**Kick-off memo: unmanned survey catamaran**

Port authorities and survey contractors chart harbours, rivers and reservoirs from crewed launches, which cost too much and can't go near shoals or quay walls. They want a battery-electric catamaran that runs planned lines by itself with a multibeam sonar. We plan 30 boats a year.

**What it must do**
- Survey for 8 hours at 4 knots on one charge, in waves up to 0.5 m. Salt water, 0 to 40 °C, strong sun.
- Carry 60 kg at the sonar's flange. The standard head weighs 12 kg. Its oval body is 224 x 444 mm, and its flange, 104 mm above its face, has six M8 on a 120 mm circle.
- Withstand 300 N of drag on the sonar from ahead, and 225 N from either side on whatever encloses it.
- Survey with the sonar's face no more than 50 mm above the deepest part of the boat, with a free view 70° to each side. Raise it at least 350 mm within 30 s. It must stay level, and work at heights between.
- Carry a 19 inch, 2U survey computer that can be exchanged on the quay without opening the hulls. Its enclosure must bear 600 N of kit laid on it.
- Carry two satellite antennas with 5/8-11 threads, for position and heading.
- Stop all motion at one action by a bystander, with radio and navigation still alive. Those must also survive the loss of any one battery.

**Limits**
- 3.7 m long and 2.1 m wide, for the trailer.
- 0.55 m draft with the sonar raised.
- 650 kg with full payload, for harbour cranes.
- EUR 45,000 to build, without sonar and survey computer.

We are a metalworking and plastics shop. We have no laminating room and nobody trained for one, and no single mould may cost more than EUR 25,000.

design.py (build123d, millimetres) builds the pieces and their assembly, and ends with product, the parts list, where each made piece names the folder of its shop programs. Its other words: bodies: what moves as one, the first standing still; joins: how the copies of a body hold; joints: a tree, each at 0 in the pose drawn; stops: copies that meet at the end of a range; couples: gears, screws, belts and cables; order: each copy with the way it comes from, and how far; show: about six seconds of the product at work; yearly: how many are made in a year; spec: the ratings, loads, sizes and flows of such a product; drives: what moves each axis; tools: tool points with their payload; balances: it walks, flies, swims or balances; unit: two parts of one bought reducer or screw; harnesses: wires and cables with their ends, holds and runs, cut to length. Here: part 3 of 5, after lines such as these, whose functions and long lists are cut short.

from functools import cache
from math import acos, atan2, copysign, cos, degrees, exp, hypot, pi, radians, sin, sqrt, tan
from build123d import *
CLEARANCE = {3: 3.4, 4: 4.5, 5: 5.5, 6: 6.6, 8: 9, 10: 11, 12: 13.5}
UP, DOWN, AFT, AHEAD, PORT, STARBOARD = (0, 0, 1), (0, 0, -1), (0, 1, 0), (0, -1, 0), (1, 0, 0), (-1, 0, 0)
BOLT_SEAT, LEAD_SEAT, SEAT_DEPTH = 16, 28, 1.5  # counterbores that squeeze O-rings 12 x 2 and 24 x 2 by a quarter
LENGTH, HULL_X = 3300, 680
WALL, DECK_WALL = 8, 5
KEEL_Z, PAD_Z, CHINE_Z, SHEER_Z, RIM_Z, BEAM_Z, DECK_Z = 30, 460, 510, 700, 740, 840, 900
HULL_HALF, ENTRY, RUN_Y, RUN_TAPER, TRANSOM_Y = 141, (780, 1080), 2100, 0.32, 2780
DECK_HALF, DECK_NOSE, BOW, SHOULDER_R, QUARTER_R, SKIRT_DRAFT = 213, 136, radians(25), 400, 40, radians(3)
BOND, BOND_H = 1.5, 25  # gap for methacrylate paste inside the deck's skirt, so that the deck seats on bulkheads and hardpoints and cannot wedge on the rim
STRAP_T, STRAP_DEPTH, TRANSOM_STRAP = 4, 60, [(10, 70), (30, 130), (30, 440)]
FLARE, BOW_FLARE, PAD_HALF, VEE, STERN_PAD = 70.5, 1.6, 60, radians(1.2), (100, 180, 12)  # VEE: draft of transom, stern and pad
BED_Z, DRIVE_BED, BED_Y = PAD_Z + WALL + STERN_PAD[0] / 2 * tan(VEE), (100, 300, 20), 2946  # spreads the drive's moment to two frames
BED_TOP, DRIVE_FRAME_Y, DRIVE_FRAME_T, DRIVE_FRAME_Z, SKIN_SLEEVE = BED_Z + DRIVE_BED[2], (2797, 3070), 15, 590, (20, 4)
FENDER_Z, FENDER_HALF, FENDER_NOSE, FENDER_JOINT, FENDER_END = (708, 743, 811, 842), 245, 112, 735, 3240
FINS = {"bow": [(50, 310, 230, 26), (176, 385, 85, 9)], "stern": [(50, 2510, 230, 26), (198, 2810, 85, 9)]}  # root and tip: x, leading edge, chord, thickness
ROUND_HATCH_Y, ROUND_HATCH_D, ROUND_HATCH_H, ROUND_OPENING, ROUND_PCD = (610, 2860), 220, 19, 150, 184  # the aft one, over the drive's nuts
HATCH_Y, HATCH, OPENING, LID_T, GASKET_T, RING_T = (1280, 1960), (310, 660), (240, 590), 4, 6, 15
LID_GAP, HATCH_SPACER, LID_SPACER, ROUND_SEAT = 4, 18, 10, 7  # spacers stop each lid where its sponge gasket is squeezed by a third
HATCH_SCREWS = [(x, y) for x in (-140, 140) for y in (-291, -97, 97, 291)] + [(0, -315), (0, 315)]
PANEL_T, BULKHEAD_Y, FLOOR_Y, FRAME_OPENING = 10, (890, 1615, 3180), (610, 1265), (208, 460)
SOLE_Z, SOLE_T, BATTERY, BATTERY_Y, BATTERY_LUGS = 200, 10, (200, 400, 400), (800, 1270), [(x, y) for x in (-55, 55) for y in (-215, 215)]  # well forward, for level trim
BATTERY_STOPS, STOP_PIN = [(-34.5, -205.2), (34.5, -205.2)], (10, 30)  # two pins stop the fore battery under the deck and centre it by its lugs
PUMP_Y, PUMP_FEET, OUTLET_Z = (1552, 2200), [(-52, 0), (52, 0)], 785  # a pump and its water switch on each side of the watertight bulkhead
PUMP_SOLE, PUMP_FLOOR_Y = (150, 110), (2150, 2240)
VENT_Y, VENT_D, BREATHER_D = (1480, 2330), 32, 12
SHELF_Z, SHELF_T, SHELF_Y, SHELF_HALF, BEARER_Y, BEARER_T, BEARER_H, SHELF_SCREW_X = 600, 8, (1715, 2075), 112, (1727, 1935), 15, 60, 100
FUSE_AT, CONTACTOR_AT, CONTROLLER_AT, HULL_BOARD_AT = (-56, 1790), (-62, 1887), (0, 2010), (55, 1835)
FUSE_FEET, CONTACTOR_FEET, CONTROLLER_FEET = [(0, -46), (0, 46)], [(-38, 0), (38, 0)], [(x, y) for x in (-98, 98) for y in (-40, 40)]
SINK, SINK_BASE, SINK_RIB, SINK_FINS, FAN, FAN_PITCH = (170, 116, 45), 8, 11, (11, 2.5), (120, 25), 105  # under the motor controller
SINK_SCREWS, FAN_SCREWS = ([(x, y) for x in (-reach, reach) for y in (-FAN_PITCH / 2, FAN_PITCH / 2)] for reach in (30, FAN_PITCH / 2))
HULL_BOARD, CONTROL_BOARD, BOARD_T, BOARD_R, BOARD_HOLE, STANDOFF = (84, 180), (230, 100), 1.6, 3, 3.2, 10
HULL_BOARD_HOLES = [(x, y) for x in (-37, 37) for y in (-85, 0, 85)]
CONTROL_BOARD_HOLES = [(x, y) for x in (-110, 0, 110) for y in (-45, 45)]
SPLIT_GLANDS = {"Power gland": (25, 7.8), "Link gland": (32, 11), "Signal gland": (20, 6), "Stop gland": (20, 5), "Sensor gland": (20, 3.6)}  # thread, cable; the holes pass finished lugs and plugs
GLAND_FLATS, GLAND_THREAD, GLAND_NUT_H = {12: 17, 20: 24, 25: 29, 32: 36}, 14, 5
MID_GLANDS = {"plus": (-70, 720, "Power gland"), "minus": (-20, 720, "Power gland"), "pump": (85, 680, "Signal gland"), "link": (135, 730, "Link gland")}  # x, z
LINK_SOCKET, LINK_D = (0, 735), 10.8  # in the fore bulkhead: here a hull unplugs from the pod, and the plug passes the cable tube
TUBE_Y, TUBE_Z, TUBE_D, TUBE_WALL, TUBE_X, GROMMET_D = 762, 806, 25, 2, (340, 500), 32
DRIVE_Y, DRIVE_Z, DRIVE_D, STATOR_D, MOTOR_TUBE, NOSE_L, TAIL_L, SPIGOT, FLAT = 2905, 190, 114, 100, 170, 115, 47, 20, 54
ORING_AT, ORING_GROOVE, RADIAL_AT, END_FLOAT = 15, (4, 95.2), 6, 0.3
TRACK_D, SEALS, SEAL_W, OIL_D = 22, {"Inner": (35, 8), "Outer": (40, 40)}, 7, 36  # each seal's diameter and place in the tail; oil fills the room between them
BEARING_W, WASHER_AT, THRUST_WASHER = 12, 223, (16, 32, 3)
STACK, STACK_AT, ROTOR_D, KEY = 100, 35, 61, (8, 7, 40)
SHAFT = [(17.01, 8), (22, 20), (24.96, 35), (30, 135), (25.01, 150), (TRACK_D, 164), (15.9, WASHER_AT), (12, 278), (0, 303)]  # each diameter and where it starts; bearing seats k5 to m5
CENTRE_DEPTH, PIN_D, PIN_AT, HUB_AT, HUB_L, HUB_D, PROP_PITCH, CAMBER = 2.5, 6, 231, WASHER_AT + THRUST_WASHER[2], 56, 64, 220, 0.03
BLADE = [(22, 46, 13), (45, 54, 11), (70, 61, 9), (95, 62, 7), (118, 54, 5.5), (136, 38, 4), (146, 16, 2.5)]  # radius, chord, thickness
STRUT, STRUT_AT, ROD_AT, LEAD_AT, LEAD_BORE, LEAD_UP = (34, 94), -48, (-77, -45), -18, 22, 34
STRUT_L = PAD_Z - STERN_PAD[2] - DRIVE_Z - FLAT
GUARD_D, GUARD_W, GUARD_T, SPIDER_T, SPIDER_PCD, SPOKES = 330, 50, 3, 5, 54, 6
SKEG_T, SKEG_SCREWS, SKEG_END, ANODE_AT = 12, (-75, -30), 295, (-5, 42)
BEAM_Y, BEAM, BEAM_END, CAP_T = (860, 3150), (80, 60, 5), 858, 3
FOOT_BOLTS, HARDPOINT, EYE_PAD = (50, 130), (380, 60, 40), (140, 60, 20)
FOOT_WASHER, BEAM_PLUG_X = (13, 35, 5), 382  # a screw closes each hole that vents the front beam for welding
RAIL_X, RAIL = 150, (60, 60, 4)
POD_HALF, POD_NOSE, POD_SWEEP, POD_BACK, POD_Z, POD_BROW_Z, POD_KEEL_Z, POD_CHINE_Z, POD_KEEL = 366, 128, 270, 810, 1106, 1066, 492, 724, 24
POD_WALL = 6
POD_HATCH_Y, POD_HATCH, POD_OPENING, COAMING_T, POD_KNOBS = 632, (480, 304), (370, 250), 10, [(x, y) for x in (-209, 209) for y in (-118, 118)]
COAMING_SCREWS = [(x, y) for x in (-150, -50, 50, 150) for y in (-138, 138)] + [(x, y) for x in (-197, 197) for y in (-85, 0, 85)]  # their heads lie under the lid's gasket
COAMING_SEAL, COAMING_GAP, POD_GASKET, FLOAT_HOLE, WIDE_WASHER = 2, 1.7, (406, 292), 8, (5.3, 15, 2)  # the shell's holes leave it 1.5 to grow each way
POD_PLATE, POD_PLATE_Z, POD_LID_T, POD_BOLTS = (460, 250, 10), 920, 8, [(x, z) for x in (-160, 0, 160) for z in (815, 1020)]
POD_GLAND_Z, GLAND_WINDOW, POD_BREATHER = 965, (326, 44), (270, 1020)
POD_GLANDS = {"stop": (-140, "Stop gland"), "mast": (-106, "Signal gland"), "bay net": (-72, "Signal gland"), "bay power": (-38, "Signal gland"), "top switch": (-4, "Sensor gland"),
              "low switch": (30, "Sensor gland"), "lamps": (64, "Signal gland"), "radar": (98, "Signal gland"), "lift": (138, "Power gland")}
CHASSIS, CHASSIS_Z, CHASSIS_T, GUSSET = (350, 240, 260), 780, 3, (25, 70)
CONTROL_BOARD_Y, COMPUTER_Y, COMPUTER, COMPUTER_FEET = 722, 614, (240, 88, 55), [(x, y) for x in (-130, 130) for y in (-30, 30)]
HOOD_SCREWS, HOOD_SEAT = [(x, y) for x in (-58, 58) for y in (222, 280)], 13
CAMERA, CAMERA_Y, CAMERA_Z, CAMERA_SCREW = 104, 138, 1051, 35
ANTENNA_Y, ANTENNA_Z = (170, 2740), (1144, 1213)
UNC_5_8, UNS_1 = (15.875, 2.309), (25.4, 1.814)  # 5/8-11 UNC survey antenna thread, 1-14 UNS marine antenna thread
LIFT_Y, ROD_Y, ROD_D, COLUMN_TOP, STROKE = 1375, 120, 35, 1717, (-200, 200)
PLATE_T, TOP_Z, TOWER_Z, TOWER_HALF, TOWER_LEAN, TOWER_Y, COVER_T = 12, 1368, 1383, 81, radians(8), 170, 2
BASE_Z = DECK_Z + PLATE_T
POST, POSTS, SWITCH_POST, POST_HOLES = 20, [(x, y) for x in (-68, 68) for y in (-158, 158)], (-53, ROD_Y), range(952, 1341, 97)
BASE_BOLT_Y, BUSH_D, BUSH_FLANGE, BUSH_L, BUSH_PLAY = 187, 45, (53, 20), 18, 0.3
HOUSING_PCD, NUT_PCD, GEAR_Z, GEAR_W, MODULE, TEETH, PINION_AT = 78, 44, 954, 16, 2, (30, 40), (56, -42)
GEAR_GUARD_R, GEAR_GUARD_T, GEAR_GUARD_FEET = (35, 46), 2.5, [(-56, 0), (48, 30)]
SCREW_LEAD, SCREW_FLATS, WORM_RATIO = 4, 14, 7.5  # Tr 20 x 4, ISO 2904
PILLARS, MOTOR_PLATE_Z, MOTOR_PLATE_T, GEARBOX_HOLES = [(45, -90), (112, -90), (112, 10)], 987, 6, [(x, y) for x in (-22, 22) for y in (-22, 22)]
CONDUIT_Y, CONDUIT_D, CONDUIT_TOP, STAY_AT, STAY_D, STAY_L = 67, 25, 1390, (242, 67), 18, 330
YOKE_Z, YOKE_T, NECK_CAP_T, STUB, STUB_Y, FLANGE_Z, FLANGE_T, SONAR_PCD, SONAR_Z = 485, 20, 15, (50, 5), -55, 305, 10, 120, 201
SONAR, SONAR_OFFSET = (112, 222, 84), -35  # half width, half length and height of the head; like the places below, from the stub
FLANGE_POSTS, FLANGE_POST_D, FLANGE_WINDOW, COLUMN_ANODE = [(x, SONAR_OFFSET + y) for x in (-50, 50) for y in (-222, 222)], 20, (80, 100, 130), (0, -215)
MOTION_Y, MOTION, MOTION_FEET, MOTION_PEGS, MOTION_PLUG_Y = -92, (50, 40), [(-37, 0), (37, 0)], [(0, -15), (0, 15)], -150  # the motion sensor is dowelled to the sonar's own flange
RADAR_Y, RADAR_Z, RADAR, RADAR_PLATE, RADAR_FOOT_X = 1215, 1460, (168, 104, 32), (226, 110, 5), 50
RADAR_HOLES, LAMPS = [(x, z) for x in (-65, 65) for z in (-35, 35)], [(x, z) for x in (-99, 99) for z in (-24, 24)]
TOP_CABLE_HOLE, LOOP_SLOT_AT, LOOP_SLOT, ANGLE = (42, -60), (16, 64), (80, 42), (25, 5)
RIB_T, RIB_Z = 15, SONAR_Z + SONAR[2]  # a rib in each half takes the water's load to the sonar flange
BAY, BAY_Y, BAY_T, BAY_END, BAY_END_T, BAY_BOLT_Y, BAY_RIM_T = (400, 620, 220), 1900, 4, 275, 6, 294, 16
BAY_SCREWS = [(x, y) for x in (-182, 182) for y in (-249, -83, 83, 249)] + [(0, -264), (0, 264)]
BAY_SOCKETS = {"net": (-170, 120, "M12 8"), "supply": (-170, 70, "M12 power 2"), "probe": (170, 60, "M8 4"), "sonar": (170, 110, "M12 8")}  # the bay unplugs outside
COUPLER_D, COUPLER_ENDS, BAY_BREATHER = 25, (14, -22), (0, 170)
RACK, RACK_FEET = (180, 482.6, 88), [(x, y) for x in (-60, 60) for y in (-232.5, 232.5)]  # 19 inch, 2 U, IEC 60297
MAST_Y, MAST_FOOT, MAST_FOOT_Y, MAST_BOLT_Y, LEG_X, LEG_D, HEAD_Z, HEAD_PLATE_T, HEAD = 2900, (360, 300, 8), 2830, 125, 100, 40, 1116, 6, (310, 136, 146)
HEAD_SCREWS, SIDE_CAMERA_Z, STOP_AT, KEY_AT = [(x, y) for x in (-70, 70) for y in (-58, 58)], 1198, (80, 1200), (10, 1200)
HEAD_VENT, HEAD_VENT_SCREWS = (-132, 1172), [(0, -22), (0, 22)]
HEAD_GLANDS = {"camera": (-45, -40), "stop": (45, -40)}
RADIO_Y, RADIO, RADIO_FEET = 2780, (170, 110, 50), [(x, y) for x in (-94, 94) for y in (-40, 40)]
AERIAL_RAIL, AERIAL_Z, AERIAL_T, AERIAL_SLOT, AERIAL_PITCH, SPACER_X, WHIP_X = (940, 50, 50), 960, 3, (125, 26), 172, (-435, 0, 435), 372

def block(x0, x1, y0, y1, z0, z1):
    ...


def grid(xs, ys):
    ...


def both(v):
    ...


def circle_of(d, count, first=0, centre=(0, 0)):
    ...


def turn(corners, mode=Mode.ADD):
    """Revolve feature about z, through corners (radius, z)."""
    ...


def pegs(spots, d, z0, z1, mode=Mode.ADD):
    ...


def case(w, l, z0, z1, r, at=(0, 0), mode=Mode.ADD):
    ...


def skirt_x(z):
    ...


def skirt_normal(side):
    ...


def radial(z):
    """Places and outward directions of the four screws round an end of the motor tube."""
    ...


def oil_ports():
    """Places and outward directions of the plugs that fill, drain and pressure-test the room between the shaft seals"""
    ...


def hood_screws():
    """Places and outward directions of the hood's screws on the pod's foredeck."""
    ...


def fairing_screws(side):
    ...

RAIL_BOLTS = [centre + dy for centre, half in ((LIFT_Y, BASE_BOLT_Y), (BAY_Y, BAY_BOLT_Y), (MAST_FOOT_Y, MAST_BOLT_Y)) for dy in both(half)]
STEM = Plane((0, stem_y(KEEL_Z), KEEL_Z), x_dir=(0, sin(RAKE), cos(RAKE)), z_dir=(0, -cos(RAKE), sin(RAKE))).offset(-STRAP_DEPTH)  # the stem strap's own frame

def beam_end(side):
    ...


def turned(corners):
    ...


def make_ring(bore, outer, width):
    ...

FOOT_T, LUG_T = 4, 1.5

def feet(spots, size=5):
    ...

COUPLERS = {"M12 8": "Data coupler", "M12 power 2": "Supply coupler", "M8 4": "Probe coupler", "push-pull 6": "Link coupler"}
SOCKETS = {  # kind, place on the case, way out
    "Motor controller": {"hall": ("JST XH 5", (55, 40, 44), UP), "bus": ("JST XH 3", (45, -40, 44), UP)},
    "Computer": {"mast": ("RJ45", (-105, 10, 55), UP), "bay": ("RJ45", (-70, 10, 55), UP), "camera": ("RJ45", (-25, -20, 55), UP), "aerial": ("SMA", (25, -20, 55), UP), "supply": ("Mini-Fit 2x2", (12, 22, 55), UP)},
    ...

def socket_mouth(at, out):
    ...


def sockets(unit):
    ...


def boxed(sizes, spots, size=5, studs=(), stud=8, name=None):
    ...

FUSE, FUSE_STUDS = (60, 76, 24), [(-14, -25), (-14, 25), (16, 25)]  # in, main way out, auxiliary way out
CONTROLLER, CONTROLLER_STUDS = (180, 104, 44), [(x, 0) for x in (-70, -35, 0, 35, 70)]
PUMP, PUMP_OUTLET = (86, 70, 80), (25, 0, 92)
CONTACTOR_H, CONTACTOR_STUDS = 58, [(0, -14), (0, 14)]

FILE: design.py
def make_fan():
    """Its blades are left out"""
    size, depth = FAN
    with BuildPart() as fan:
        case(size, size, 0, depth, 6)
        pegs([(0, 0)], size - 6, 0, depth, Mode.SUBTRACT)
        pegs(FAN_SCREWS, CLEARANCE[4], 0, depth, Mode.SUBTRACT)
        pegs([(0, 0)], 42, 2, depth)
        with Locations((0, 0, depth - 2)), PolarLocations(size / 4, 4):
            Box(size / 2 - 2, 5, 4)
    return fan.part


def make_fuse():
    return boxed(FUSE, FUSE_FEET, studs=FUSE_STUDS)


def make_motor_controller():
    return boxed(CONTROLLER, CONTROLLER_FEET, studs=CONTROLLER_STUDS, stud=6, name="Motor controller")


def make_contactor():
    with BuildPart() as contactor:
        turn([(0, 0), (30, 0), (30, CONTACTOR_H, 4), (0, CONTACTOR_H)])
        feet(CONTACTOR_FEET)
        pegs(CONTACTOR_STUDS, 16, CONTACTOR_H, CONTACTOR_H + 8)
        pegs(CONTACTOR_STUDS, 8, CONTACTOR_H + 8, CONTACTOR_H + 24)
    return contactor.part


def make_bilge_pump():
    with BuildPart() as pump:
        add(boxed(PUMP, PUMP_FEET))
        pegs([(0, 0)], 18, KEEL_Z + 22 - SOLE_Z - SOLE_T, 0)
        pegs([PUMP_OUTLET[:2]], 16, PUMP[2], PUMP_OUTLET[2])
        pegs([(0, 0)], 9, -200, 20, Mode.SUBTRACT)
        pegs([(0, 0)], 60, 10, 30, Mode.SUBTRACT)
        pegs([PUMP_OUTLET[:2]], 9, 20, PUMP_OUTLET[2], Mode.SUBTRACT)
    return pump.part


def make_skin_fitting():
    return turned([(4.5, -26), (8, -26), (8, 0), (15, 0), (13, 3), (4.5, 3)])


def make_stator():
    r = STATOR_D / 2 - 0.05
    return turned([(31, 0), (33, 0), (33, -11), (47, -11), (47, 0), (r, 0), (r, STACK), (47, STACK), (47, STACK + 11), (33, STACK + 11), (33, STACK), (31, STACK)])


def make_rotor():
    with BuildPart() as rotor:
        add(make_ring(25, ROTOR_D, STACK))
        add(block(-KEY[0] / 2, KEY[0] / 2, 0, 15.8, 0, STACK), mode=Mode.SUBTRACT)
    return rotor.part


def make_shaft_seal(outer):
    r, lip = outer / 2 + 0.03, TRACK_D / 2
    return turned([(lip + 0.6, 0), (r, 0), (r, SEAL_W), (r - 2, SEAL_W), (r - 2, 2), (lip + 2.5, 2), (lip + 2.5, 6), (lip + 0.6, 6), (lip, 5), (lip, 4), (lip + 0.6, 2)])


def blade_section(chord, thickness):
    """A cambered foil with a round leading edge at -x and a thin trailing edge; its back is toward -y."""
    half = lambda u: 1.3 * thickness * sqrt(u) * (1 - u) + 0.4 * u
    spots = [Vector((u - 0.5) * chord, side * half(u) - 4 * CAMBER * chord * u * (1 - u)) for side, u in [(copysign(1, k), (k / 8) ** 2) for k in range(-8, 9)]]
    return Face(Wire([Edge.make_spline(spots, parameters=list(range(17))), Edge.make_line(spots[-1], spots[0])]))


def make_propeller():
    """The nut clamps its hub on the thrust washer; the slot stands clear behind the pin, which takes torque only."""
    sections = [Plane.YZ.offset(r) * Pos(r * r / 1500, HUB_L / 2) * Rot(0, 0, degrees(atan2(PROP_PITCH, 2 * pi * r))) * blade_section(chord, thickness) for r, chord, thickness in BLADE]
    with BuildPart() as blade:
        loft(sections)
    with BuildPart() as propeller:
        turn([(8, 0.5), (8.5, 0), (HUB_D / 2, 0), (HUB_D / 2, HUB_L, 6), (8, HUB_L)])
        with PolarLocations(0, 3):
            add(blade.part)
        Box(41, PIN_D + 0.2, 2 * (PIN_AT - HUB_AT + 1) + PIN_D, mode=Mode.SUBTRACT)
    return propeller.part


def make_anode():
    return turned([(3.3, 0), (25, 0), (22, 12, 5), (6, 12), (6, 5), (3.3, 5)])


def make_lifting_eye():
    """DIN 580, M16."""
    with BuildPart() as eye:
        turn([(0, -27), (8, -27), (8, 0), (17.5, 0), (17.5, 3), (11, 10), (0, 10)])
        with Locations(Plane((0, 0, 33), z_dir=AFT)):
            Torus(24.5, 6)
    return eye.part


def make_computer():
    return boxed(COMPUTER, COMPUTER_FEET, name="Computer")


def make_radio():
    return boxed(RADIO, RADIO_FEET, name="Radio")


def make_survey_unit():
    return boxed((RACK[0], RACK[1] - 34, RACK[2]), RACK_FEET, name="Survey unit")


def make_lid_knob():
    with BuildPart() as knob:
        turn([(0, -20), (3, -20), (3, 0), (23, 0), (21, 3), (8, 5), (8, 9), (0, 9)])
        case(30, 12, 9, 17, 5)
    return knob.part


def make_camera():
    screws = grid(both(CAMERA_SCREW), both(CAMERA_SCREW))
    with BuildPart() as camera:
        for z, size, r in ((0, CAMERA, 32), (20, CAMERA, 32), (34, CAMERA - 8, 31), (43, CAMERA - 28, 26)):
            with BuildSketch(Plane.XY.offset(z)):
                RectangleRounded(size, size, r)
        loft()
        case(60, 70, 43, 53, 24, (0, -3))
        fillet(camera.faces().sort_by(Axis.Z)[-1].edges(), 7)
        pegs(screws, 4, 0, 20, Mode.SUBTRACT)
        pegs(screws, 8, 15, 50, Mode.SUBTRACT)
        pegs([(0, -13)], 47, 40, 60, Mode.SUBTRACT)
    return camera.part


def make_camera_dome():
    return turned([(0, 0), (23.5, 0), (23.5, 34, 23), (0, 34)])


def make_satellite_antenna():
    return turned([(0, 22), (UNC_5_8[0] / 2, 22), (UNC_5_8[0] / 2, 0), (27, 0), (30, 7), (80, 36), (85, 37), (85, 56, 6), (30, 66, 100), (0, 66)])


def make_whip_mount():
    with BuildPart() as mount:
        turn([(0, -20), (6, -20), (6, 0), (20, 0), (20, 5), (12, 8), (12, 24), (8, 26), (8, 75), (11, 80), (11, 170), (18, 175), (18, 225), (UNS_1[0] / 2, 225), (UNS_1[0] / 2, 245), (0, 245)])
        with Locations(Plane((0, 0, 60), z_dir=PORT)):
            Cylinder(12, 34)
            Cylinder(4, 50)
    return mount.part


def make_whip_ferrule():
    return turned([(UNS_1[0] / 2, 0), (16, 0), (16, 58), (13, 66), (0, 66), (0, 22), (UNS_1[0] / 2, 22)])


def make_whip():
    return turned([(0, 0), (11, 0), (11, 50), (9, 60), (7, 1050, 5), (0, 1050)])


def make_stop_button():
    return turned([(0, -36), (11, -36), (11, 0), (15, 0), (15, 10), (9, 10), (9, 16), (20, 16), (20, 28, 8), (0, 28)])


def make_key_switch():
    return turned([(0, -36), (11, -36), (11, 0), (15, 0), (15, 8, 2), (9, 8), (9, 14), (0, 14)])


def make_lamp():
    return turned([(0, -20), (4, -20), (4, 0), (8, 0), (8, 9, 6), (0, 9)])


def make_radar():
    with BuildPart() as radar:
        case(*RADAR[:2], 0, RADAR[2] - 5, 14)
        case(RADAR[0] - 10, RADAR[1] - 10, RADAR[2] - 5, RADAR[2], 12)
        fillet(radar.faces().sort_by(Axis.Z)[-1].edges(), 4)
        pegs(RADAR_HOLES, 5, 0, 11, Mode.SUBTRACT)
        sockets("Radar")
    return radar.part


def make_lift_screw():
    length = COLUMN_TOP - YOKE_Z
    with BuildPart() as screw:
        turn([(0, -YOKE_T - 20), (6, -YOKE_T - 20), (6, 1 - YOKE_T), (8, 1 - YOKE_T), (8, 0), (10, 0), (10, length), (4, length), (4, length - 20), (0, length - 20)])
        for side in both(1):
            add(block(*sorted((side * SCREW_FLATS / 2, side * 12)), -9, 9, 1 - YOKE_T, 0), mode=Mode.SUBTRACT)
    return screw.part


def make_lift_nut():
    with BuildPart() as nut:
        turn([(10.05, -9), (15.95, -9), (15.95, 0), (28, 0), (28, 10), (16, 10), (16, 35), (10.05, 35)])
        pegs(circle_of(NUT_PCD, 4), CLEARANCE[5], 0, 10, Mode.SUBTRACT)
    return nut.part


def make_lift_motor():
    with BuildPart() as motor:
        case(64, 64, 0, 64, 10)
        pegs([(0, 0)], 30, -5, 0)
        with Locations(Plane((18, 85, 37), z_dir=AFT)):
            Cylinder(29, 130)
        pegs([(0, 0)], 12.04, -5, 30, Mode.SUBTRACT)
        pegs(GEARBOX_HOLES, 5, 0, 12, Mode.SUBTRACT)
    return motor.part


def make_lift_motor_shaft():
    with BuildPart() as shaft:
        pegs([(0, 0)], 11.98, -53, 30)
        add(block(5, 7, -6, 6, -53, -20), mode=Mode.SUBTRACT)
    return shaft.part


def make_limit_switch():
    with BuildPart() as switch:
        case(32, 20, 0, 12, 2, (6, 0))
        pegs([(0, 0)], CLEARANCE[5], 0, 12, Mode.SUBTRACT)
        pegs([(0, 0)], 10, 6, 12, Mode.SUBTRACT)
    return switch.part


def make_sonar():
    with BuildPart() as sonar:
        with BuildSketch(Pos(0, SONAR_OFFSET)):
            Ellipse(*SONAR[:2])
        extrude(amount=SONAR[2])
        pegs([(0, 0)], 150, SONAR[2], FLANGE_Z - SONAR_Z)
        pegs(circle_of(SONAR_PCD, 6), 8, FLANGE_Z - SONAR_Z - 18, FLANGE_Z - SONAR_Z, Mode.SUBTRACT)
        sockets("Sonar")
    return sonar.part


def make_motion_sensor():
    d, height = MOTION
    with BuildPart() as sensor:
        turn([(0, 0), (d / 2, 0), (d / 2, height, 4), (0, height)])
        case(2 * MOTION_FEET[1][0], 22, 0, FOOT_T, 4)
        feet(MOTION_FEET)
        pegs(MOTION_PEGS, 3.98, -6, 0)
    return sensor.part


# ---------------------------------------------------------------- where each copy sits, in the order of assembly
AT, JOINS, ORDER = {}, [], []
BODIES = {"boat": [], "starboard shaft": [], "port shaft": [], "column": [], "lift nut": [], "lift pinion": []}
SIDES = {"starboard": -1, "port": 1}


def on(origin, z=UP, x=None):
    """A place with its z along a direction."""
    return Location(Plane(origin, x_dir=x, z_dir=z) if x else Plane(origin, z_dir=z))


def upright(y, x=0, z=0):
    """For a flat piece that stands across the boat, its underside at y."""
    return on((x, y, z), AHEAD, PORT)


def level(spots, z, frame=Pos(), way=UP):
    return [frame * on((x, y, z), way, PORT) for x, y in spots]


def fit(name, places, body=None):
    places = places if isinstance(places, list) else [places]
    names = [f"{name}-{len(AT.get(name, [])) + k + 1}" for k in range(len(places))]
    AT.setdefault(name, []).extend(places)
    if body:
        BODIES[body] += names
    return names


def step(steps, names, way=UP, travel=60):
    """way: the direction that the copies come from, or a list of moves from their place outward."""
    way_in = {"path": way} if isinstance(way, list) else {"from": [round(v, 4) for v in way], "travel": travel}
    steps.append({"put": names, **(way_in if steps else {})})
    return names


def put(steps, name, places, way=UP, travel=60, body=None, **joins):
    """Places copies, gives them their step, and joins them (glue, weld, press ...) to the copies listed."""
    names = step(steps, fit(name, places, body), way, travel)
    JOINS.extend([copy, other, how] for how, others in joins.items() for copy in names for other in others)
    return names


def group(steps, name, own, way=UP, travel=100):
    ORDER.append({"group": name, "steps": own})
    step(steps, ["@" + name], way, travel)


def tie_mounts(steps, row, spots, way, host, along=AFT):
    TIES[row] = put(steps, "Tie mount", [on(spot, way, along) for spot in spots], way, 10, glue=host)


def from_hatch(spot, back, hatch_y):
    """The way out: off its screw, across to the middle of the hatch, and up."""
    free = spot + back
    return [[round(v, 2) for v in move] for move in (back, (-free.X, hatch_y - free.Y, 0), (0, 0, 300))]


def through_wall(steps, name, place, size, wall, hatch_y=None):
    """A fitting in a plain hole, with its lock nut behind the wall; into a closed box the nut comes down through the hatch."""
    out, nut = Plane(place).z_dir, place * Pos(0, 0, -wall - GLAND_NUT_H)
    copy = put(steps, name, place, out, 30)[0]
    put(steps, f"Gland nut M{size}", nut, from_hatch(nut.position, -out * 25, hatch_y) if hatch_y else -out, 25)
    return copy

def build_hull(side, sign):
    hull, inboard, steps = Pos(sign * HULL_X, 0, 0), -sign, []
    keel = put(steps, "Keel strap", hull)
    straps = keel + put(steps, "Stem strap", hull * Location(STEM), PORT, 100, glue=keel)
    panel = lambda name, y, *more: put(steps, name, hull * upright(y + PANEL_T), UP, 300, glue=[*keel, *more])
    floors, walls = panel("Fore floor", FLOOR_Y[0]) + panel("Floor", FLOOR_Y[1]), panel("Fore bulkhead", BULKHEAD_Y[0])
    sole = put(steps, "Battery sole", hull * Pos(0, 0, SOLE_Z), [(0, 350, 0), (300, 0, 0)], glue=floors + walls)
    put(steps, "Battery stop", level(BATTERY_STOPS, SOLE_Z, hull * Pos(0, BATTERY_Y[0])), press=sole)
    walls, pump_floors = walls + panel("Mid bulkhead", BULKHEAD_Y[1], *sole), panel("Pump floor", PUMP_FLOOR_Y[0]) + panel("Aft floor", PUMP_FLOOR_Y[1])
    put(steps, "Pump sole", hull * Pos(0, PUMP_Y[1], SOLE_Z), glue=pump_floors)
    skeleton = straps + floors + pump_floors + walls
    right = put(steps, "Right hull half", hull, STARBOARD, 300, glue=skeleton)
    bond = lambda name, places, *more: put(steps, name, places, PORT, 300, glue=[*right, *more])
    walls = walls + bond("Aft bulkhead", hull * upright(BULKHEAD_Y[2] + PANEL_T))
    bearers = bond("Bearer", [hull * upright(y + BEARER_T / 2) for y in BEARER_Y])
    transom = bond("Transom strap", hull * upright(TRANSOM_Y - WALL - TRANSOM_STRAP[-1][0] * tan(VEE)))
    bed = bond("Drive bed", hull * Pos(0, DRIVE_Y, BED_Z))
    frames = bond("Drive frame", [hull * upright(y + DRIVE_FRAME_T) for y in DRIVE_FRAME_Y], *bed)
    shell = right + put(steps, "Left hull half", hull, PORT, 300, glue=right + skeleton + walls[2:] + bearers + transom + bed + frames)
    put(steps, "Skin sleeve", level(grid([0], ROD_AT), PAD_Z, hull * Pos(0, DRIVE_Y)), DOWN, 20, glue=bed)
    put(steps, "Stern pad", hull * on((0, DRIVE_Y, PAD_Z), DOWN, STARBOARD), DOWN, 20, glue=shell)
    through_wall(steps, "Link coupler", hull * upright(BULKHEAD_Y[0], *LINK_SOCKET), COUPLER_D, PANEL_T)
    for name, (x, z, kind) in MID_GLANDS.items():
        GLAND[f"{side} {name}"] = put(steps, kind, hull * upright(BULKHEAD_Y[1], x, z), AHEAD, 20)[0]
    lean = atan2(FLARE, SHEER_Z - CHINE_Z)
    for name, z, stations in (("link", 670, (1230, 1400)), ("motor", 640, (2330, 2500, 2660)), ("bilge", 590, (2110,))):
        x = sign * HULL_X + DECK_HALF - DECK_WALL - BOND - (SHEER_Z - z) * tan(lean) - WALL / cos(lean)
        tie_mounts(steps, f"{side} {name}", [(x, y, z) for y in stations], (-cos(lean), 0, sin(lean)), shell[1:])
    put(steps, "Bilge pump", level(grid([0], PUMP_Y), SOLE_Z + SOLE_T, hull), UP, 750)
    put(steps, "Cap screw M5x12", level([(x, at + y) for at in PUMP_Y for x, y in PUMP_FEET], SOLE_Z + SOLE_T + FOOT_T, hull))
    points = [put(steps, "Hardpoint", hull * Pos(0, y, BEAM_Z - DECK_WALL - HARDPOINT[2]), glue=[wall])[0] for y, wall in zip(BEAM_Y, walls[::2])]
    bead, fore, main = put(steps, "Deck bond", hull, UP, 200, glue=shell), [], []
    fore_deck_ = put(fore, side.title() + " fore deck", hull, glue=bead + walls[:1] + points[:1])
    put(fore, "Round ring", hull * Pos(0, ROUND_HATCH_Y[0], DECK_Z - DECK_WALL - RING_T), DOWN, 220, glue=fore_deck_)
    main_deck_ = put(main, side.title() + " main deck", hull, glue=bead + walls + points[1:] + fore_deck_)
    put(main, "Hatch ring", level(grid([0], HATCH_Y), DECK_Z - DECK_WALL - RING_T, hull), DOWN, 220, glue=main_deck_)
    put(main, "Round ring", hull * Pos(0, ROUND_HATCH_Y[1], DECK_Z - DECK_WALL - RING_T), DOWN, 220, glue=main_deck_)
    in_skirt = lambda y: hull * on((inboard * skirt_x(OUTLET_Z), y, OUTLET_Z), skirt_normal(inboard))
    for outlet, vent in zip(PUMP_Y, VENT_Y):
        put(main, "Skin fitting", in_skirt(outlet), skirt_normal(inboard), glue=main_deck_)  # bedded in sealant
        put(main, "Thin nut M16", in_skirt(outlet) * Pos(0, 0, -DECK_WALL - 8), -skirt_normal(inboard), 30)
        through_wall(main, "Relief vent", in_skirt(vent), VENT_D, DECK_WALL)
    group(steps, side + " fore deck", fore, UP, 250)
    group(steps, side + " main deck", main, UP, 250)
    for hand, way, half in (("Left", PORT, shell[1:]), ("Right", STARBOARD, right)):
        for which in FINS:
            put(steps, f"{hand} {which} fin", hull, way, glue=half)
    put(steps, side.title() + " draft scale", hull, (sign, 0, 0), glue=shell[1:] if sign > 0 else right)
    put(steps, "Bow fender", hull, AHEAD, 650, glue=fore_deck_)
    put(steps, "Side fender", hull * Pos(0, (FENDER_JOINT + FENDER_END) / 2, 0) * Rot(0, 0, 90 - 90 * sign), (sign, 0, 0), glue=fore_deck_ + main_deck_)
    put(steps, "Hull grommet", hull * on((inboard * skirt_x(TUBE_Z), TUBE_Y, TUBE_Z), (inboard, 0, 0)), (inboard, 0, 0), 20, glue=fore_deck_)
    ORDER.append({"group": side + " hull", "steps": steps})


def build_drive(side, sign, turned_by):
    drive, body = on((sign * HULL_X, DRIVE_Y, DRIVE_Z), AFT, STARBOARD), side + " shaft"
    along = lambda z: drive * Pos(0, 0, z)
    spun = lambda z: along(z) * Rot(0, 0, turned_by)
    world = lambda place, v: tuple((place * Pos(v)).position - place.position)
    rotor, nose, tail, guard, steps = [], [], [], [], []
    shaft = put(rotor, "Propeller shaft", spun(0), body=body)
    put(rotor, "Rotor key", spun(0) * on((0, 8.5, STACK_AT + STACK / 2), AFT, UP), world(spun(0), AFT), 20, body)
    put(rotor, "Rotor", spun(STACK_AT), AHEAD, 150, body, glue=shaft)
    for name, z, way in (("Front", SHAFT[0][1], AHEAD), ("Aft", SHAFT[4][1], AFT)):
        rings = step(rotor, fit(name + " bearing inner", along(z), body) + fit(name + " bearing outer", along(z)), way, 170)
        JOINS.append([rings[0], shaft[0], "press"])
    put(nose, "Drive nose", drive)
    put(nose, "O-ring", along(ORING_AT), AFT, 20)
    cone, end = put(tail, "Drive tail", along(MOTOR_TUBE)), MOTOR_TUBE + TAIL_L
    put(tail, "O-ring", along(MOTOR_TUBE - ORING_AT), AHEAD, 20)
    for name, (_, z) in SEALS.items():
        put(tail, name + " shaft seal", along(MOTOR_TUBE + z), AFT, 50, press=cone)
    ring = put(guard, "Guard ring", along(end))
    put(guard, "Guard spider", along(end), AHEAD, 20, weld=ring)  # TIG; the butt weld that closes the rolled ring is not listed
    tube = put(steps, "Motor tube", drive)
    put(steps, "Stator", along(STACK_AT), AFT, 180, glue=tube)
    group(steps, side + " nose", nose, AHEAD, 40)
    group(steps, side + " rotor", rotor, AFT, 200)
    group(steps, side + " tail", tail, AFT, 180)
    for pair in zip(radial(RADIAL_AT), radial(MOTOR_TUBE - RADIAL_AT)):
        put(steps, "Sunk screw M4x14", [drive * on(p, n) for p, n in pair], world(drive, pair[0][1]), 20)
    for spot, normal in oil_ports():
        put(steps, "Oil plug", along(MOTOR_TUBE) * on(spot - normal / 2, normal), world(drive, normal), 20)  # set in thread sealant
    group(steps, side + " guard", guard, AFT, 120)
    put(steps, "Sunk screw M4x14", level(circle_of(SPIDER_PCD, 4, 45), end + SPIDER_T, drive), AFT, 20)
    skeg = on((sign * HULL_X - SKEG_T / 2, DRIVE_Y, 0), PORT, AFT)
    put(steps, "Skeg", skeg, DOWN, 30)
    for name, down in (("Contact washer", 15), ("Bolt M6x30", 16)):  # the teeth bite through the coat, and bond the skeg's anode to the bare threads of the nose
        put(steps, name, [drive * on((0, -FLAT - down, z), AHEAD, UP) for z in SKEG_SCREWS], DOWN, 32)
    put(steps, "Button screw M5x12", drive * on((0, GUARD_T - GUARD_D / 2 + 0.05, end + GUARD_W / 2), AFT), UP, 20)
    put(steps, "Anode", skeg * Pos(*ANODE_AT, SKEG_T), PORT, 20)
    put(steps, "Cap screw M6x16", skeg * Pos(*ANODE_AT, SKEG_T + 5), PORT, 30)
    put(steps, "Thrust washer", along(WASHER_AT), AFT, 100, body)
    put(steps, "Drive pin", spun(0) * on((-20, 0, PIN_AT), PORT), world(spun(0), PORT), 45, body)  # a push fit: the hub's slot shuts it in
    put(steps, "Propeller", spun(HUB_AT), AFT, 100, body)
    put(steps, "Washer M12", along(HUB_AT + HUB_L), AFT, 40, body)
    put(steps, "Lock nut M12", along(HUB_AT + HUB_L + 2.5), AFT, 40, body)
    foot, rods = Pos(sign * HULL_X, DRIVE_Y, DRIVE_Z + FLAT), grid([0], ROD_AT)
    put(steps, "Tie rod", level(rods, 266, foot), UP, 30)
    for z in (-SEAT_DEPTH / 2, STRUT_L + SEAT_DEPTH / 2):
        put(steps, "Bolt seal", level(rods, z, foot), UP, 280)
        put(steps, "Lead seal", level([(0, LEAD_AT)], z, foot))
        if z < 0:
            put(steps, "Strut", foot, UP, 280)
    group(ORDER, side + " drive", steps, DOWN, 60)
    bed_top = BED_TOP - DRIVE_Z - FLAT
    put(ORDER, "Washer M10", level(rods, bed_top, foot))
    put(ORDER, "Lock nut M10", level(rods, bed_top + 2, foot))


def fit_out_hull(side, sign):
    hull, top, shelf = Pos(sign * HULL_X, 0, 0), SHELF_Z + SHELF_T, []
    put(shelf, "Power shelf", hull * Pos(0, 0, SHELF_Z))
    sink = hull * Pos(*CONTROLLER_AT, SHELF_Z)
    put(shelf, "Heat sink", sink, DOWN)  # thermal paste on both faces of the shelf
    put(shelf, "Sunk screw M5x16", level(SINK_SCREWS, SHELF_T, sink))
    put(shelf, "Fan", level([(0, 0)], -SINK[2], sink, DOWN), DOWN)
    put(shelf, "Cap screw M4x35", level(FAN_SCREWS, -SINK[2] - FAN[1], sink, DOWN), DOWN)
    for name, at, spots in (("Fuse", FUSE_AT, FUSE_FEET), ("Contactor", CONTACTOR_AT, CONTACTOR_FEET), ("Motor controller", CONTROLLER_AT, CONTROLLER_FEET)):
        put(shelf, name, hull * Pos(*at, top))
        put(shelf, "Cap screw M5x12", level(spots, top + FOOT_T, hull * Pos(*at)))
    board_ = hull * Pos(*HULL_BOARD_AT, top)
    put(shelf, "Standoff", level(HULL_BOARD_HOLES, 0, board_))
    put(shelf, "Hull board", board_ * Pos(0, 0, STANDOFF))
    put(shelf, "Button screw M3x6", level(HULL_BOARD_HOLES, STANDOFF + BOARD_T, board_))
    group(ORDER, side + " shelf", shelf, UP, 400)
    put(ORDER, "Tapping screw 4.2x19", level(grid(both(SHELF_SCREW_X), BEARER_Y), top, hull))
    sole = SOLE_Z + SOLE_T
    fore = put(ORDER, "Battery", hull * Pos(0, BATTERY_Y[0], sole), [(0, BATTERY_Y[1] - BATTERY_Y[0], 0), (0, 0, 800)])
    put(ORDER, "Battery", hull * Pos(0, BATTERY_Y[1], sole), UP, 800)
    put(ORDER, "Cap screw M6x16", level([(x, at + y) for at in BATTERY_Y for x, y in BATTERY_LUGS], sole + FOOT_T, hull))
    put(ORDER, "Socket cap", AT["Battery"][-2] * Location(socket_mouth(*SOCKETS["Battery"]["fore"][1:])), UP, 30, press=fore)


def build_frame():
    steps, middle = [], BEAM_Z + BEAM[1] / 2
    front = put(steps, "Front beam", Pos(0, BEAM_Y[0], middle))
    rails = put(steps, "Frame rail", level(grid(both(RAIL_X), [0]), middle), AFT, weld=front)  # TIG fillets
    aft = put(steps, "Aft beam", Pos(0, BEAM_Y[1], middle), AFT, weld=rails)
    for y, tube in zip(BEAM_Y, (front, aft)):
        for side in both(1):
            put(steps, "Beam cap", Pos(0, y, middle) * Location(beam_end(side)), (side, 0, 0), weld=tube)
        put(steps, "Beam sleeve", level([(x + dx, y) for x in both(HULL_X) for reach in FOOT_BOLTS for dx in both(reach)], BEAM_Z), UP, 80, weld=tube)
    put(steps, "Rail sleeve", level(grid(SPACER_X, BEAM_Y[1:]), BEAM_Z), UP, 80, weld=aft)
    for x, rail in zip(both(RAIL_X), rails):
        put(steps, "Rail sleeve", level(grid([x], RAIL_BOLTS), BEAM_Z), UP, 80, weld=[rail])
    put(steps, "Pod plate", upright(POD_PLATE_Y), AHEAD, weld=front)
    put(steps, "Beam plug", [upright(POD_PLATE_Y, x, middle) for x in both(BEAM_PLUG_X)], AHEAD, 20)
    tie_mounts(steps, "rail", [(-RAIL_X - RAIL[0] / 2, y, middle + 10) for y in (1150, 1400, 1700, 2000, 2300, 2480)], STARBOARD, rails[:1])
    group(ORDER, "frame", steps, UP, 200)
    centres = grid(both(HULL_X), BEAM_Y)
    put(ORDER, "Eye pad", level(centres, DECK_Z))
    for reach, z, washer, thickness, bolt in ((FOOT_BOLTS[0], DECK_Z + EYE_PAD[2], "Washer M12", 2.5, "Bolt M12x110"), (FOOT_BOLTS[1], DECK_Z, "Wide washer M12", FOOT_WASHER[2], "Bolt M12x90")):
        spots = [(x + dx, y) for x, y in centres for dx in both(reach)]
        put(ORDER, washer, level(spots, z))
        put(ORDER, bolt, level(spots, z + thickness), UP, 130)
    put(ORDER, "Lifting eye", level(centres, DECK_Z + EYE_PAD[2]))


def bolt_to_rails(centre, half, thickness):
    spots = grid(both(RAIL_X), (centre - half, centre + half))
    put(ORDER, "Bolt M8x80" if thickness < 10 else "Bolt M8x90", level(spots, DECK_Z + thickness), UP, 100)
    put(ORDER, "Washer M8", level(spots, BEAM_Z, way=DOWN), DOWN, 40)
    put(ORDER, "Lock nut M8", level(spots, BEAM_Z - 1.6, way=DOWN), DOWN, 40)


def fit_camera(steps, place, way):
    put(steps, "Lead seal", place * Pos(0, 0, -SEAT_DEPTH / 2), way, 80)
    step(steps, fit("Camera", place) + fit("Camera dome", place * Pos(0, -13, 40)), way, 80)
    put(steps, "Tapping screw 3.5x25", level(grid(both(CAMERA_SCREW), both(CAMERA_SCREW)), 15, place), way)


def build_pod():
    steps, chassis, hatch = [], [], Pos(0, POD_HATCH_Y, POD_Z)
    shell = put(steps, "Pod shell", Pos())
    put(steps, "Coaming seal", hatch)
    put(steps, "Pod coaming", hatch * Pos(0, 0, COAMING_GAP))
    put(steps, "Sunk screw M5x30", level(COAMING_SCREWS, COAMING_GAP + COAMING_T, hatch))
    through_wall(steps, "Breather", on((POD_BREATHER[0], POD_BACK, POD_BREATHER[1]), AFT, PORT), BREATHER_D, POD_WALL, POD_HATCH_Y)
    hood = put(steps, "Camera hood", Pos(), AHEAD, 250)
    for spot, normal in hood_screws():
        for name, height in (("Sealing washer M5", HOOD_SEAT), ("Cap screw M5x30", HOOD_SEAT + 1)):
            put(steps, name, on(spot + normal * height, normal), normal, 50)
    for spot, normal in [(Vector(x, POD_HATCH_Y + y, POD_Z), Vector(UP)) for x, y in COAMING_SCREWS] + hood_screws():
        for name, depth in (("Wide washer M5", POD_WALL), ("Lock nut M5", POD_WALL + WIDE_WASHER[2])):
            put(steps, name, on(spot - normal * depth, -normal), from_hatch(spot, -normal * 25, POD_HATCH_Y))
    fit_camera(steps, upright(CAMERA_Y, 0, CAMERA_Z), AHEAD)
    put(steps, "Antenna stud", Pos(0, ANTENNA_Y[0], ANTENNA_Z[0] - 18), glue=hood)
    put(steps, "Satellite antenna", Pos(0, ANTENNA_Y[0], ANTENNA_Z[0]))
    grommets = [put(steps, "Pod grommet", on((sign * POD_HALF, TUBE_Y, TUBE_Z), (sign, 0, 0)), (sign, 0, 0), 20, snap=shell) for sign in both(1)]
    put(ORDER, "Bolt seal", [upright(POD_BACK + SEAT_DEPTH / 2, x, z) for x, z in POD_BOLTS], AHEAD)
    group(ORDER, "pod", steps, AHEAD, 900)
    for k, sign in enumerate(both(1)):
        tube = put(ORDER, "Cable tube", on((sign * TUBE_X[0], TUBE_Y, TUBE_Z), (sign, 0, 0)), [(-sign * 380, 0, 0), (0, -60, 0), (0, 0, 400)], press=grommets[k] + [f"Hull grommet-{k + 1}"])
        put(ORDER, "Tube bung", on((sign * TUBE_X[1], TUBE_Y, TUBE_Z), (sign, 0, 0)), (sign, 0, 0), 25, press=tube)  # keeps the batteries' air out of the pod
    top = CHASSIS_Z + CHASSIS_T
    board_, computer = Pos(0, CONTROL_BOARD_Y, top), Pos(0, COMPUTER_Y, top)
    front = POD_BACK - POD_WALL - CHASSIS[1]
    shelf = put(chassis, "Chassis", Pos(0, front, CHASSIS_Z))
    for sign in both(1):
        put(chassis, "Chassis gusset", on((sign * (CHASSIS[0] + CHASSIS_T) / 2 - CHASSIS_T / 2, front, CHASSIS_Z), PORT, AFT), (sign, 0, 0), weld=shelf)  # TIG
    put(chassis, "Standoff", level(CONTROL_BOARD_HOLES, 0, board_))
    put(chassis, "Nut M3", level(CONTROL_BOARD_HOLES, -CHASSIS_T, board_, DOWN), DOWN)
    put(chassis, "Control board", board_ * Pos(0, 0, STANDOFF))
    put(chassis, "Button screw M3x6", level(CONTROL_BOARD_HOLES, STANDOFF + BOARD_T, board_))
    put(chassis, "Computer", computer)
    put(chassis, "Cap screw M5x16", level(COMPUTER_FEET, FOOT_T, computer))
    put(chassis, "Lock nut M5", level(COMPUTER_FEET, -CHASSIS_T, computer, DOWN), DOWN)
    group(ORDER, "chassis", chassis, [(0, -52, 0), (0, 0, 400)])
    for name, y in (("Sealing washer M8", POD_PLATE_Y), ("Bolt M8x35", POD_PLATE_Y + 1)):
        put(ORDER, name, [on((x, y, z), AFT, PORT) for x, z in POD_BOLTS], AFT, 40)
    put(ORDER, "Lock nut M8", [upright(POD_BACK - POD_WALL - CHASSIS_T, x, z) for x, z in POD_BOLTS], [(0, -15, 0), (0, 0, 50), (0, -60, 0), (0, 0, 300)])
    for name, (x, kind) in POD_GLANDS.items():
        GLAND["pod " + name] = through_wall(ORDER, kind, on((x, POD_BACK, POD_GLAND_Z), AFT, PORT), SPLIT_GLANDS[kind][0], POD_WALL, POD_HATCH_Y)


def build_lift():
    lift, steps, hub, motor, top, yoke, radar = Pos(0, LIFT_Y, 0), [], [], [], [], [], []
    at = lambda z, x=0, y=0: lift * Pos(x, y, z)
    rods, posts = grid([0], both(ROD_Y)), [*POSTS, SWITCH_POST]
    base = put(steps, "Lift base", at(DECK_Z))
    for bush, place in zip(put(steps, "Guide bush", level(rods, BASE_Z, lift), press=base), level(rods, DECK_Z, lift, DOWN)):
        put(steps, "Circlip", place, DOWN, 20, snap=[bush])
    sleeve = put(hub, "Nut sleeve", at(BASE_Z), body="lift nut")
    put(hub, "Bearing housing", at(BASE_Z), DOWN)
    for z in (BASE_Z + 13, BASE_Z):
        rings = step(hub, fit("Lift bearing inner", at(z), "lift nut") + fit("Lift bearing outer", at(z)), DOWN)
        JOINS.append([rings[0], sleeve[0], "press"])
    put(hub, "Bearing nut", level([(0, 0)], BASE_Z, lift, DOWN), DOWN, body="lift nut")
    group(steps, "nut bearing", hub)
    put(steps, "Cap screw M5x20", level(circle_of(HOUSING_PCD, 4, 45), BASE_Z + 8, lift))
    put(steps, "Lift wheel", at(GEAR_Z), body="lift nut")
    step(steps, fit("Lift nut", at(GEAR_Z + GEAR_W), "lift nut") + fit("Lift screw", at(YOKE_Z), "column"), UP, 600)
    put(steps, "Cap screw M5x35", level(circle_of(NUT_PCD, 4), GEAR_Z + GEAR_W + 10, lift), body="lift nut")
    put(steps, "Gear guard", at(BASE_Z), UP, 820)
    put(steps, "Washer M5", level(GEAR_GUARD_FEET, BASE_Z + 6, lift))
    put(steps, "Cap screw M5x16", level(GEAR_GUARD_FEET, BASE_Z + 7, lift))
    put(steps, "Motor pillar", level(PILLARS, BASE_Z, lift))
    pillars = put(steps, "Tower post", level(POSTS, BASE_Z, lift) + [at(BASE_Z, *SWITCH_POST) * Rot(0, 0, 90)])
    put(steps, "Sunk screw M6x25", level([*posts, *PILLARS], DECK_Z, lift, DOWN), DOWN)
    tie_mounts(steps, "base", [(-85, LIFT_Y + y, BASE_Z) for y in (-60, 20)], UP, base)
    for row, k, side, heights in (("lamps", 0, 1, (1095, 1290)), ("radar", 2, 1, (1195, 1290)), ("switch", 4, -1, (1000, 1195))):
        tie_mounts(steps, row, [(posts[k][0], LIFT_Y + posts[k][1] + side * POST / 2, z) for z in heights], (0, side, 0), pillars[k:k + 1], UP)
    gearbox, line = at(MOTOR_PLATE_Z + MOTOR_PLATE_T, *PINION_AT), degrees(atan2(PINION_AT[1], PINION_AT[0]))
    mesh = line + 180 + line * TEETH[1] / TEETH[0] + 180 / TEETH[0]
    pinion = at(GEAR_Z, *PINION_AT) * Rot(0, 0, mesh)
    put(motor, "Motor plate", at(MOTOR_PLATE_Z))
    step(motor, fit("Lift motor", gearbox) + fit("Lift motor shaft", gearbox * Rot(0, 0, mesh), "lift pinion"), UP, 80)
    put(motor, "Sunk screw M5x16", level(GEARBOX_HOLES, -MOTOR_PLATE_T, gearbox, DOWN), DOWN)
    put(motor, "Lift pinion", pinion, DOWN, body="lift pinion")
    put(motor, "Set screw M5x10", pinion * on((15, 0, -7), PORT), (cos(radians(mesh)), sin(radians(mesh)), 0), 20, "lift pinion")
    group(steps, "lift motor", motor, UP, 820)
    put(steps, "Cap screw M6x16", level(PILLARS, MOTOR_PLATE_Z + MOTOR_PLATE_T, lift))
    switches = [lift * on((SWITCH_POST[0] + POST / 2, SWITCH_POST[1], z), PORT, way) for z, way in ((POST_HOLES[0], DOWN), (POST_HOLES[-1], UP))]  # each sensing face lies beside the collar at its stop
    put(steps, "Limit switch", switches, PORT, 3)
    put(steps, "Cap screw M5x16", [place * Pos(0, 0, 6) for place in switches], PORT, 25)
    column = put(steps, "Column rod", level(rods, YOKE_Z, lift), UP, 950, "column")
    put(steps, "Collar", at(BASE_Z + BUSH_FLANGE[1] - STROKE[0], 0, ROD_Y), UP, 650, "column", clamp=column[1:])
    plate = put(top, "Tower top", at(TOP_Z))
    for bush, place in zip(put(top, "Guide bush", level(rods, TOP_Z, lift, DOWN), DOWN, press=plate), level(rods, TOP_Z + PLATE_T, lift)):
        put(top, "Circlip", place, UP, 20, snap=[bush])
    put(top, "Tower grommet", level(grid(both(TOP_CABLE_HOLE[0]), TOP_CABLE_HOLE[1:]), TOP_Z + PLATE_T, lift), UP, 25)
    put(top, "Slot grommet", at(TOP_Z, *LOOP_SLOT_AT), UP, 25)
    group(steps, "tower top", top, UP, 400)
    put(steps, "Sunk screw M6x25", level(posts, TOP_Z + PLATE_T, lift))
    put(steps, "Column head", at(COLUMN_TOP), body="column")
    put(steps, "Sunk screw M8x25", level([*rods, (0, 0)], COLUMN_TOP + 8, lift), body="column")
    for spot, rod in zip(rods, column):
        put(steps, "Collar", at(YOKE_Z + NECK_CAP_T, *spot), DOWN, 80, "column", clamp=[rod])
    put(steps, "Neck cap", at(YOKE_Z), DOWN, 80, "column")
    carrier = put(yoke, "Column yoke", at(YOKE_Z - YOKE_T), body="column")
    stub = put(yoke, "Sonar stub", at(FLANGE_Z + FLANGE_T, 0, STUB_Y), DOWN, body="column", weld=carrier)  # TIG fillets
    flange = put(yoke, "Sonar flange", at(FLANGE_Z, 0, STUB_Y), DOWN, body="column", weld=stub)
    put(yoke, "Flange post", level(FLANGE_POSTS, RIB_Z, at(0, 0, STUB_Y)), DOWN, body="column", weld=flange)
    conduit = put(yoke, "Cable conduit", at(YOKE_Z - YOKE_T, 0, CONDUIT_Y), body="column", glue=carrier)
    put(yoke, "Conduit bung", at(CONDUIT_TOP, 0, CONDUIT_Y), body="column", press=conduit)
    group(steps, "yoke", yoke, DOWN, 980)
    put(steps, "Cap screw M10x35", level(rods, YOKE_Z - YOKE_T, lift, DOWN), DOWN, body="column")
    put(steps, "Washer M12", level([(0, 0)], YOKE_Z - YOKE_T, lift, DOWN), DOWN, body="column")
    put(steps, "Lock nut M12", level([(0, 0)], YOKE_Z - YOKE_T - 2.5, lift, DOWN), DOWN, body="column")
    back = RADAR_Y + RADAR_PLATE[2]
    face, pivots = upright(back, 0, RADAR_Z), grid(both(RADAR_FOOT_X), [TOP_Z + PLATE_T + 17 - RADAR_Z])
    put(steps, "Radar foot", level(grid(both(RADAR_FOOT_X), [back]), TOP_Z + PLATE_T))
    put(steps, "Cap screw M5x16", level(grid(both(RADAR_FOOT_X), [back + 17]), TOP_Z + PLATE_T + ANGLE[1]))
    put(radar, "Radar plate", face)
    put(radar, "Radar", face * Pos(0, 0, RADAR_PLATE[2]), AHEAD)
    put(radar, "Button screw M5x12", level(RADAR_HOLES, 0, face, DOWN), AFT)
    put(radar, "Red lamp", level(LAMPS[:2], RADAR_PLATE[2], face), AHEAD)
    put(radar, "Green lamp", level(LAMPS[2:], RADAR_PLATE[2], face), AHEAD)
    put(radar, "Thin nut M8", level(LAMPS, 0, face, DOWN), AFT)
    group(steps, "radar", radar, AHEAD)
    put(steps, "Cap screw M5x20", level(pivots, RADAR_PLATE[2], face), AHEAD)
    put(steps, "Lock nut M5", level(pivots, -ANGLE[1], face, DOWN), AFT, 15)
    group(ORDER, "lift", steps, UP, 700)
    bolt_to_rails(LIFT_Y, BASE_BOLT_Y, PLATE_T)
    put(ORDER, "Sonar", at(SONAR_Z, 0, STUB_Y), DOWN, body="column")
    put(ORDER, "Bolt M8x25", level(circle_of(SONAR_PCD, 6, 0, (0, STUB_Y)), FLANGE_Z + FLANGE_T, lift), UP, 40, "column")
    seat = at(FLANGE_Z + FLANGE_T, 0, STUB_Y)
    put(ORDER, "Motion sensor", seat * Pos(0, MOTION_Y), [(0, 0, 20), (200, 0, 0)], body="column")
    put(ORDER, "Cap screw M5x12", level(MOTION_FEET, FOOT_T, seat * Pos(0, MOTION_Y)), UP, 40, "column")
    put(ORDER, "Anode", seat * Pos(*COLUMN_ANODE), UP, 40, "column")  # its seat is masked from the anodising
    put(ORDER, "Cap screw M6x16", seat * Pos(*COLUMN_ANODE, 5), UP, 40, "column")


def build_bay():
    bay, steps = Pos(0, BAY_Y, DECK_Z), []
    body = put(steps, "Bay body", bay)
    ends = put(steps, "Bay front", bay * upright(BAY_END_T - BAY_END), UP, 250, weld=body) + put(steps, "Bay back", bay * upright(BAY_END), UP, 250, weld=body)  # TIG, all round
    put(steps, "Bay rim", bay * Pos(0, 0, BAY[2]), weld=body + ends)
    for name, (x, z, kind) in BAY_SOCKETS.items():
        GLAND["bay " + name] = through_wall(steps, COUPLERS[kind], bay * upright(-BAY_END, x, z), COUPLER_D, BAY_END_T, BAY_Y)
    through_wall(steps, "Breather", bay * on((BAY_BREATHER[0], BAY_END, BAY_BREATHER[1]), AFT, PORT), BREATHER_D, BAY_END_T, BAY_Y)
    put(steps, "Survey unit", bay * Pos(0, 0, BAY_T), UP, 260)
    put(steps, "Sealing washer M5", level(RACK_FEET, 0, bay, DOWN), DOWN)
    put(steps, "Cap screw M5x20", level(RACK_FEET, -1, bay, DOWN), DOWN)
    put(steps, "Lock nut M5", level(RACK_FEET, BAY_T + FOOT_T, bay))
    group(ORDER, "dry bay", steps)
    bolt_to_rails(BAY_Y, BAY_BOLT_Y, BAY_T)


def build_mast():
    steps, head_steps, foot_top, head = [], [], DECK_Z + MAST_FOOT[2], Pos(0, MAST_Y, HEAD_Z)
    legs = grid(both(LEG_X), [MAST_Y])
    foot = put(steps, "Mast foot", Pos(0, MAST_FOOT_Y, DECK_Z))
    tie_mounts(steps, "foot", [(-124, RADIO_Y, foot_top)], UP, foot)
    put(steps, "Radio", Pos(0, RADIO_Y, foot_top))
    put(steps, "Cap screw M5x12", level(RADIO_FEET, foot_top + FOOT_T, Pos(0, RADIO_Y)))
    put(steps, "Mast leg", level(legs, foot_top))
    put(steps, "Cap screw M10x30", level(legs, DECK_Z, way=DOWN), DOWN)
    plate = put(steps, "Head plate", head * Pos(0, 0, -HEAD_PLATE_T))
    put(steps, "Cap screw M10x30", level(legs, HEAD_Z))
    for name, spot in HEAD_GLANDS.items():
        GLAND["head " + name] = put(steps, "Stop gland" if name == "stop" else "Signal gland", level([spot], -HEAD_PLATE_T, head, DOWN), DOWN, 20)[0]
    put(head_steps, "Mast head", head)
    fit_camera(head_steps, on((-HEAD[0] / 2, MAST_Y, SIDE_CAMERA_Z), STARBOARD, AHEAD), STARBOARD)
    vent = upright(MAST_Y - HEAD[1] / 2, *HEAD_VENT)
    put(head_steps, "Shell vent", vent, AHEAD, 30)
    put(head_steps, "Tapping screw 3.5x9.5", level(HEAD_VENT_SCREWS, 1.5, vent), AHEAD, 30)
    for name, (x, z) in (("Stop button", STOP_AT), ("Key switch", KEY_AT)):
        button = on((x, MAST_Y + HEAD[1] / 2, z), AFT)
        put(head_steps, name, button, AFT)
        put(head_steps, "Button nut", button * Pos(0, 0, -10), AHEAD, 40)
    put(steps, "Head gasket", head, glue=plate)
    group(steps, "mast head", head_steps)
    put(steps, "Tapping screw 4.2x19", level(HEAD_SCREWS, -HEAD_PLATE_T, head, DOWN), DOWN, 25)
    put(steps, "Antenna stud", Pos(0, ANTENNA_Y[1], HEAD_Z - 18))
    put(steps, "Antenna nut", level([(0, ANTENNA_Y[1])], HEAD_Z - HEAD_PLATE_T, way=DOWN), DOWN, 20)
    put(steps, "Antenna post", Pos(0, ANTENNA_Y[1], HEAD_Z))
    put(steps, "Antenna stud", Pos(0, ANTENNA_Y[1], ANTENNA_Z[1] - 18))
    put(steps, "Satellite antenna", Pos(0, ANTENNA_Y[1], ANTENNA_Z[1]))
    group(ORDER, "mast", steps)
    bolt_to_rails(MAST_FOOT_Y, MAST_BOLT_Y, MAST_FOOT[2])
    spacers, whips, top = grid(SPACER_X, BEAM_Y[1:]), grid(both(WHIP_X), BEAM_Y[1:]), AERIAL_Z + AERIAL_RAIL[2]
    put(ORDER, "Rail spacer", level(spacers, DECK_Z))
    rail = put(ORDER, "Aerial rail", Pos(0, BEAM_Y[1] - AERIAL_RAIL[1] / 2, AERIAL_Z))
    tie_mounts(ORDER, "aerial", [(x, BEAM_Y[1], top) for x in both(270)], UP, rail, PORT)
    put(ORDER, "Bolt M8x140", level(spacers, BEAM_Z, way=DOWN), DOWN, 150)
    put(ORDER, "Lock nut M8", level(spacers, AERIAL_Z + AERIAL_T), UP, 20)
    put(ORDER, "Whip mount", level(whips, top))
    put(ORDER, "Lock nut M12", level(whips, top - AERIAL_T, way=DOWN), DOWN, 20)
    for spot in whips:
        step(ORDER, fit("Whip ferrule", Pos(*spot, top + 225)) + fit("Whip", Pos(*spot, top + 291)))


def stud(unit, k, spot):
    """The face of a power terminal on the k-th copy of a unit."""
    height = {"Fuse": FUSE[2], "Contactor": CONTACTOR_H, "Motor controller": CONTROLLER[2]}[unit] + 8
    return (AT[unit][k - 1] * Pos(*spot, height)).position


def fit_terminal_nuts():
    """They go on over the lugs of the power cables; the controller's minus stud also takes the return of the hull board."""
    for k in (1, 2):
        fuse, contactor, controller = ([stud(unit, k, spot) for spot in spots] for unit, spots in (("Fuse", FUSE_STUDS), ("Contactor", CONTACTOR_STUDS), ("Motor controller", CONTROLLER_STUDS)))
        lugs = lambda face: 2 if face == controller[1] else 1
        for size, faces in (("M8", fuse + contactor), ("M6", controller)):
            put(ORDER, "Nut " + size, [Pos(face) * Pos(0, 0, LUG_T * lugs(face)) for face in faces], UP, 25)

def close_up():
    lift, hatch, bay = Pos(0, LIFT_Y, 0), Pos(0, POD_HATCH_Y, POD_Z + COAMING_GAP + COAMING_T), Pos(0, BAY_Y, DECK_Z + BAY[2] + BAY_RIM_T)
    for sign in both(1):
        put(ORDER, "Tower cover", lift * Rot(0, 0, 90 - 90 * sign), (sign, 0, 0), 250)
    for sign in both(1):
        put(ORDER, "Black screw M5x12", [lift * on((x, sign * TOWER_Y, z), (0, sign, 0)) for x, z in grid(both(POSTS[-1][0]), POST_HOLES)], (0, sign, 0), 15)
    put(ORDER, "Cable stay", lift * Pos(*STAY_AT, BASE_Z))
    put(ORDER, "Sunk screw M8x25", level([STAY_AT], DECK_Z, lift, DOWN), DOWN)
    for hand, sign in (("Left", 1), ("Right", -1)):
        half, stub = [], lift * Pos(0, STUB_Y, 0)
        shell = put(half, hand + " fairing", Pos(), body="column")
        put(half, "Fairing rib", stub * Pos(0, 0, RIB_Z - RIB_T / 2) * Rot(0, 90 - 90 * sign, 0) * Pos(0, 0, -RIB_T / 2), (-sign, 0, 0), 220, "column", glue=shell)
        group(ORDER, hand.lower() + " fairing", half, (sign, 0, 0), 220)
        for name, drop in (("Washer M8", 0), ("Cap screw M8x30", 1.6)):
            put(ORDER, name, level([(x, y) for x, y in FLANGE_POSTS if x * sign > 0], RIB_Z - RIB_T - drop, stub, DOWN), DOWN, 100, "column")
        for spot, normal in fairing_screws(sign):
            put(ORDER, "Sunk screw M5x16", on(spot, normal), normal, 25, "column")
    put(ORDER, "Pod lid gasket", hatch, glue=["Pod coaming-1"])
    put(ORDER, "Lid spacer", level(POD_KNOBS, 0, hatch), glue=["Pod coaming-1"])
    put(ORDER, "Pod lid", hatch * Pos(0, 0, LID_GAP))
    put(ORDER, "Lid knob", level(POD_KNOBS, LID_GAP + POD_LID_T, hatch))
    put(ORDER, "Bay gasket", bay)
    put(ORDER, "Lid spacer", level(BAY_SCREWS, 0, bay))
    put(ORDER, "Bay lid", bay * Pos(0, 0, LID_GAP))
    put(ORDER, "Button screw M6x16", level(BAY_SCREWS, LID_GAP + LID_T, bay))
    for gasket, lid, centres, screws in (("Hatch gasket", "Hatch", grid(both(HULL_X), HATCH_Y), HATCH_SCREWS), ("Round gasket", "Round hatch", grid(both(HULL_X), ROUND_HATCH_Y), circle_of(ROUND_PCD, 4, 45))):
        spots, seat = [(x + dx, y + dy) for x, y in centres for dx, dy in screws], DECK_Z + LID_GAP
        put(ORDER, gasket, level(centres, DECK_Z))
        for k, (x, y) in enumerate(centres, 1):
            steps = []
            plate = put(steps, lid, Pos(x, y, seat))
            put(steps, "Hatch spacer", level(screws, DECK_Z, Pos(x, y)), DOWN, glue=plate)
            group(ORDER, f"{lid.lower()} {k}", steps)
        if lid == "Hatch":
            put(ORDER, "Button screw M6x20", level(spots, seat + LID_T))
        else:
            put(ORDER, "Washer M6", level(spots, seat + ROUND_SEAT))
            put(ORDER, "Button screw M6x25", level(spots, seat + ROUND_SEAT + 1.6))


GLAND, TIES, POD_PLATE_Y = {}, {}, BEAM_Y[0] - BEAM[0] / 2
for side, sign in SIDES.items():
    build_hull(side, sign)
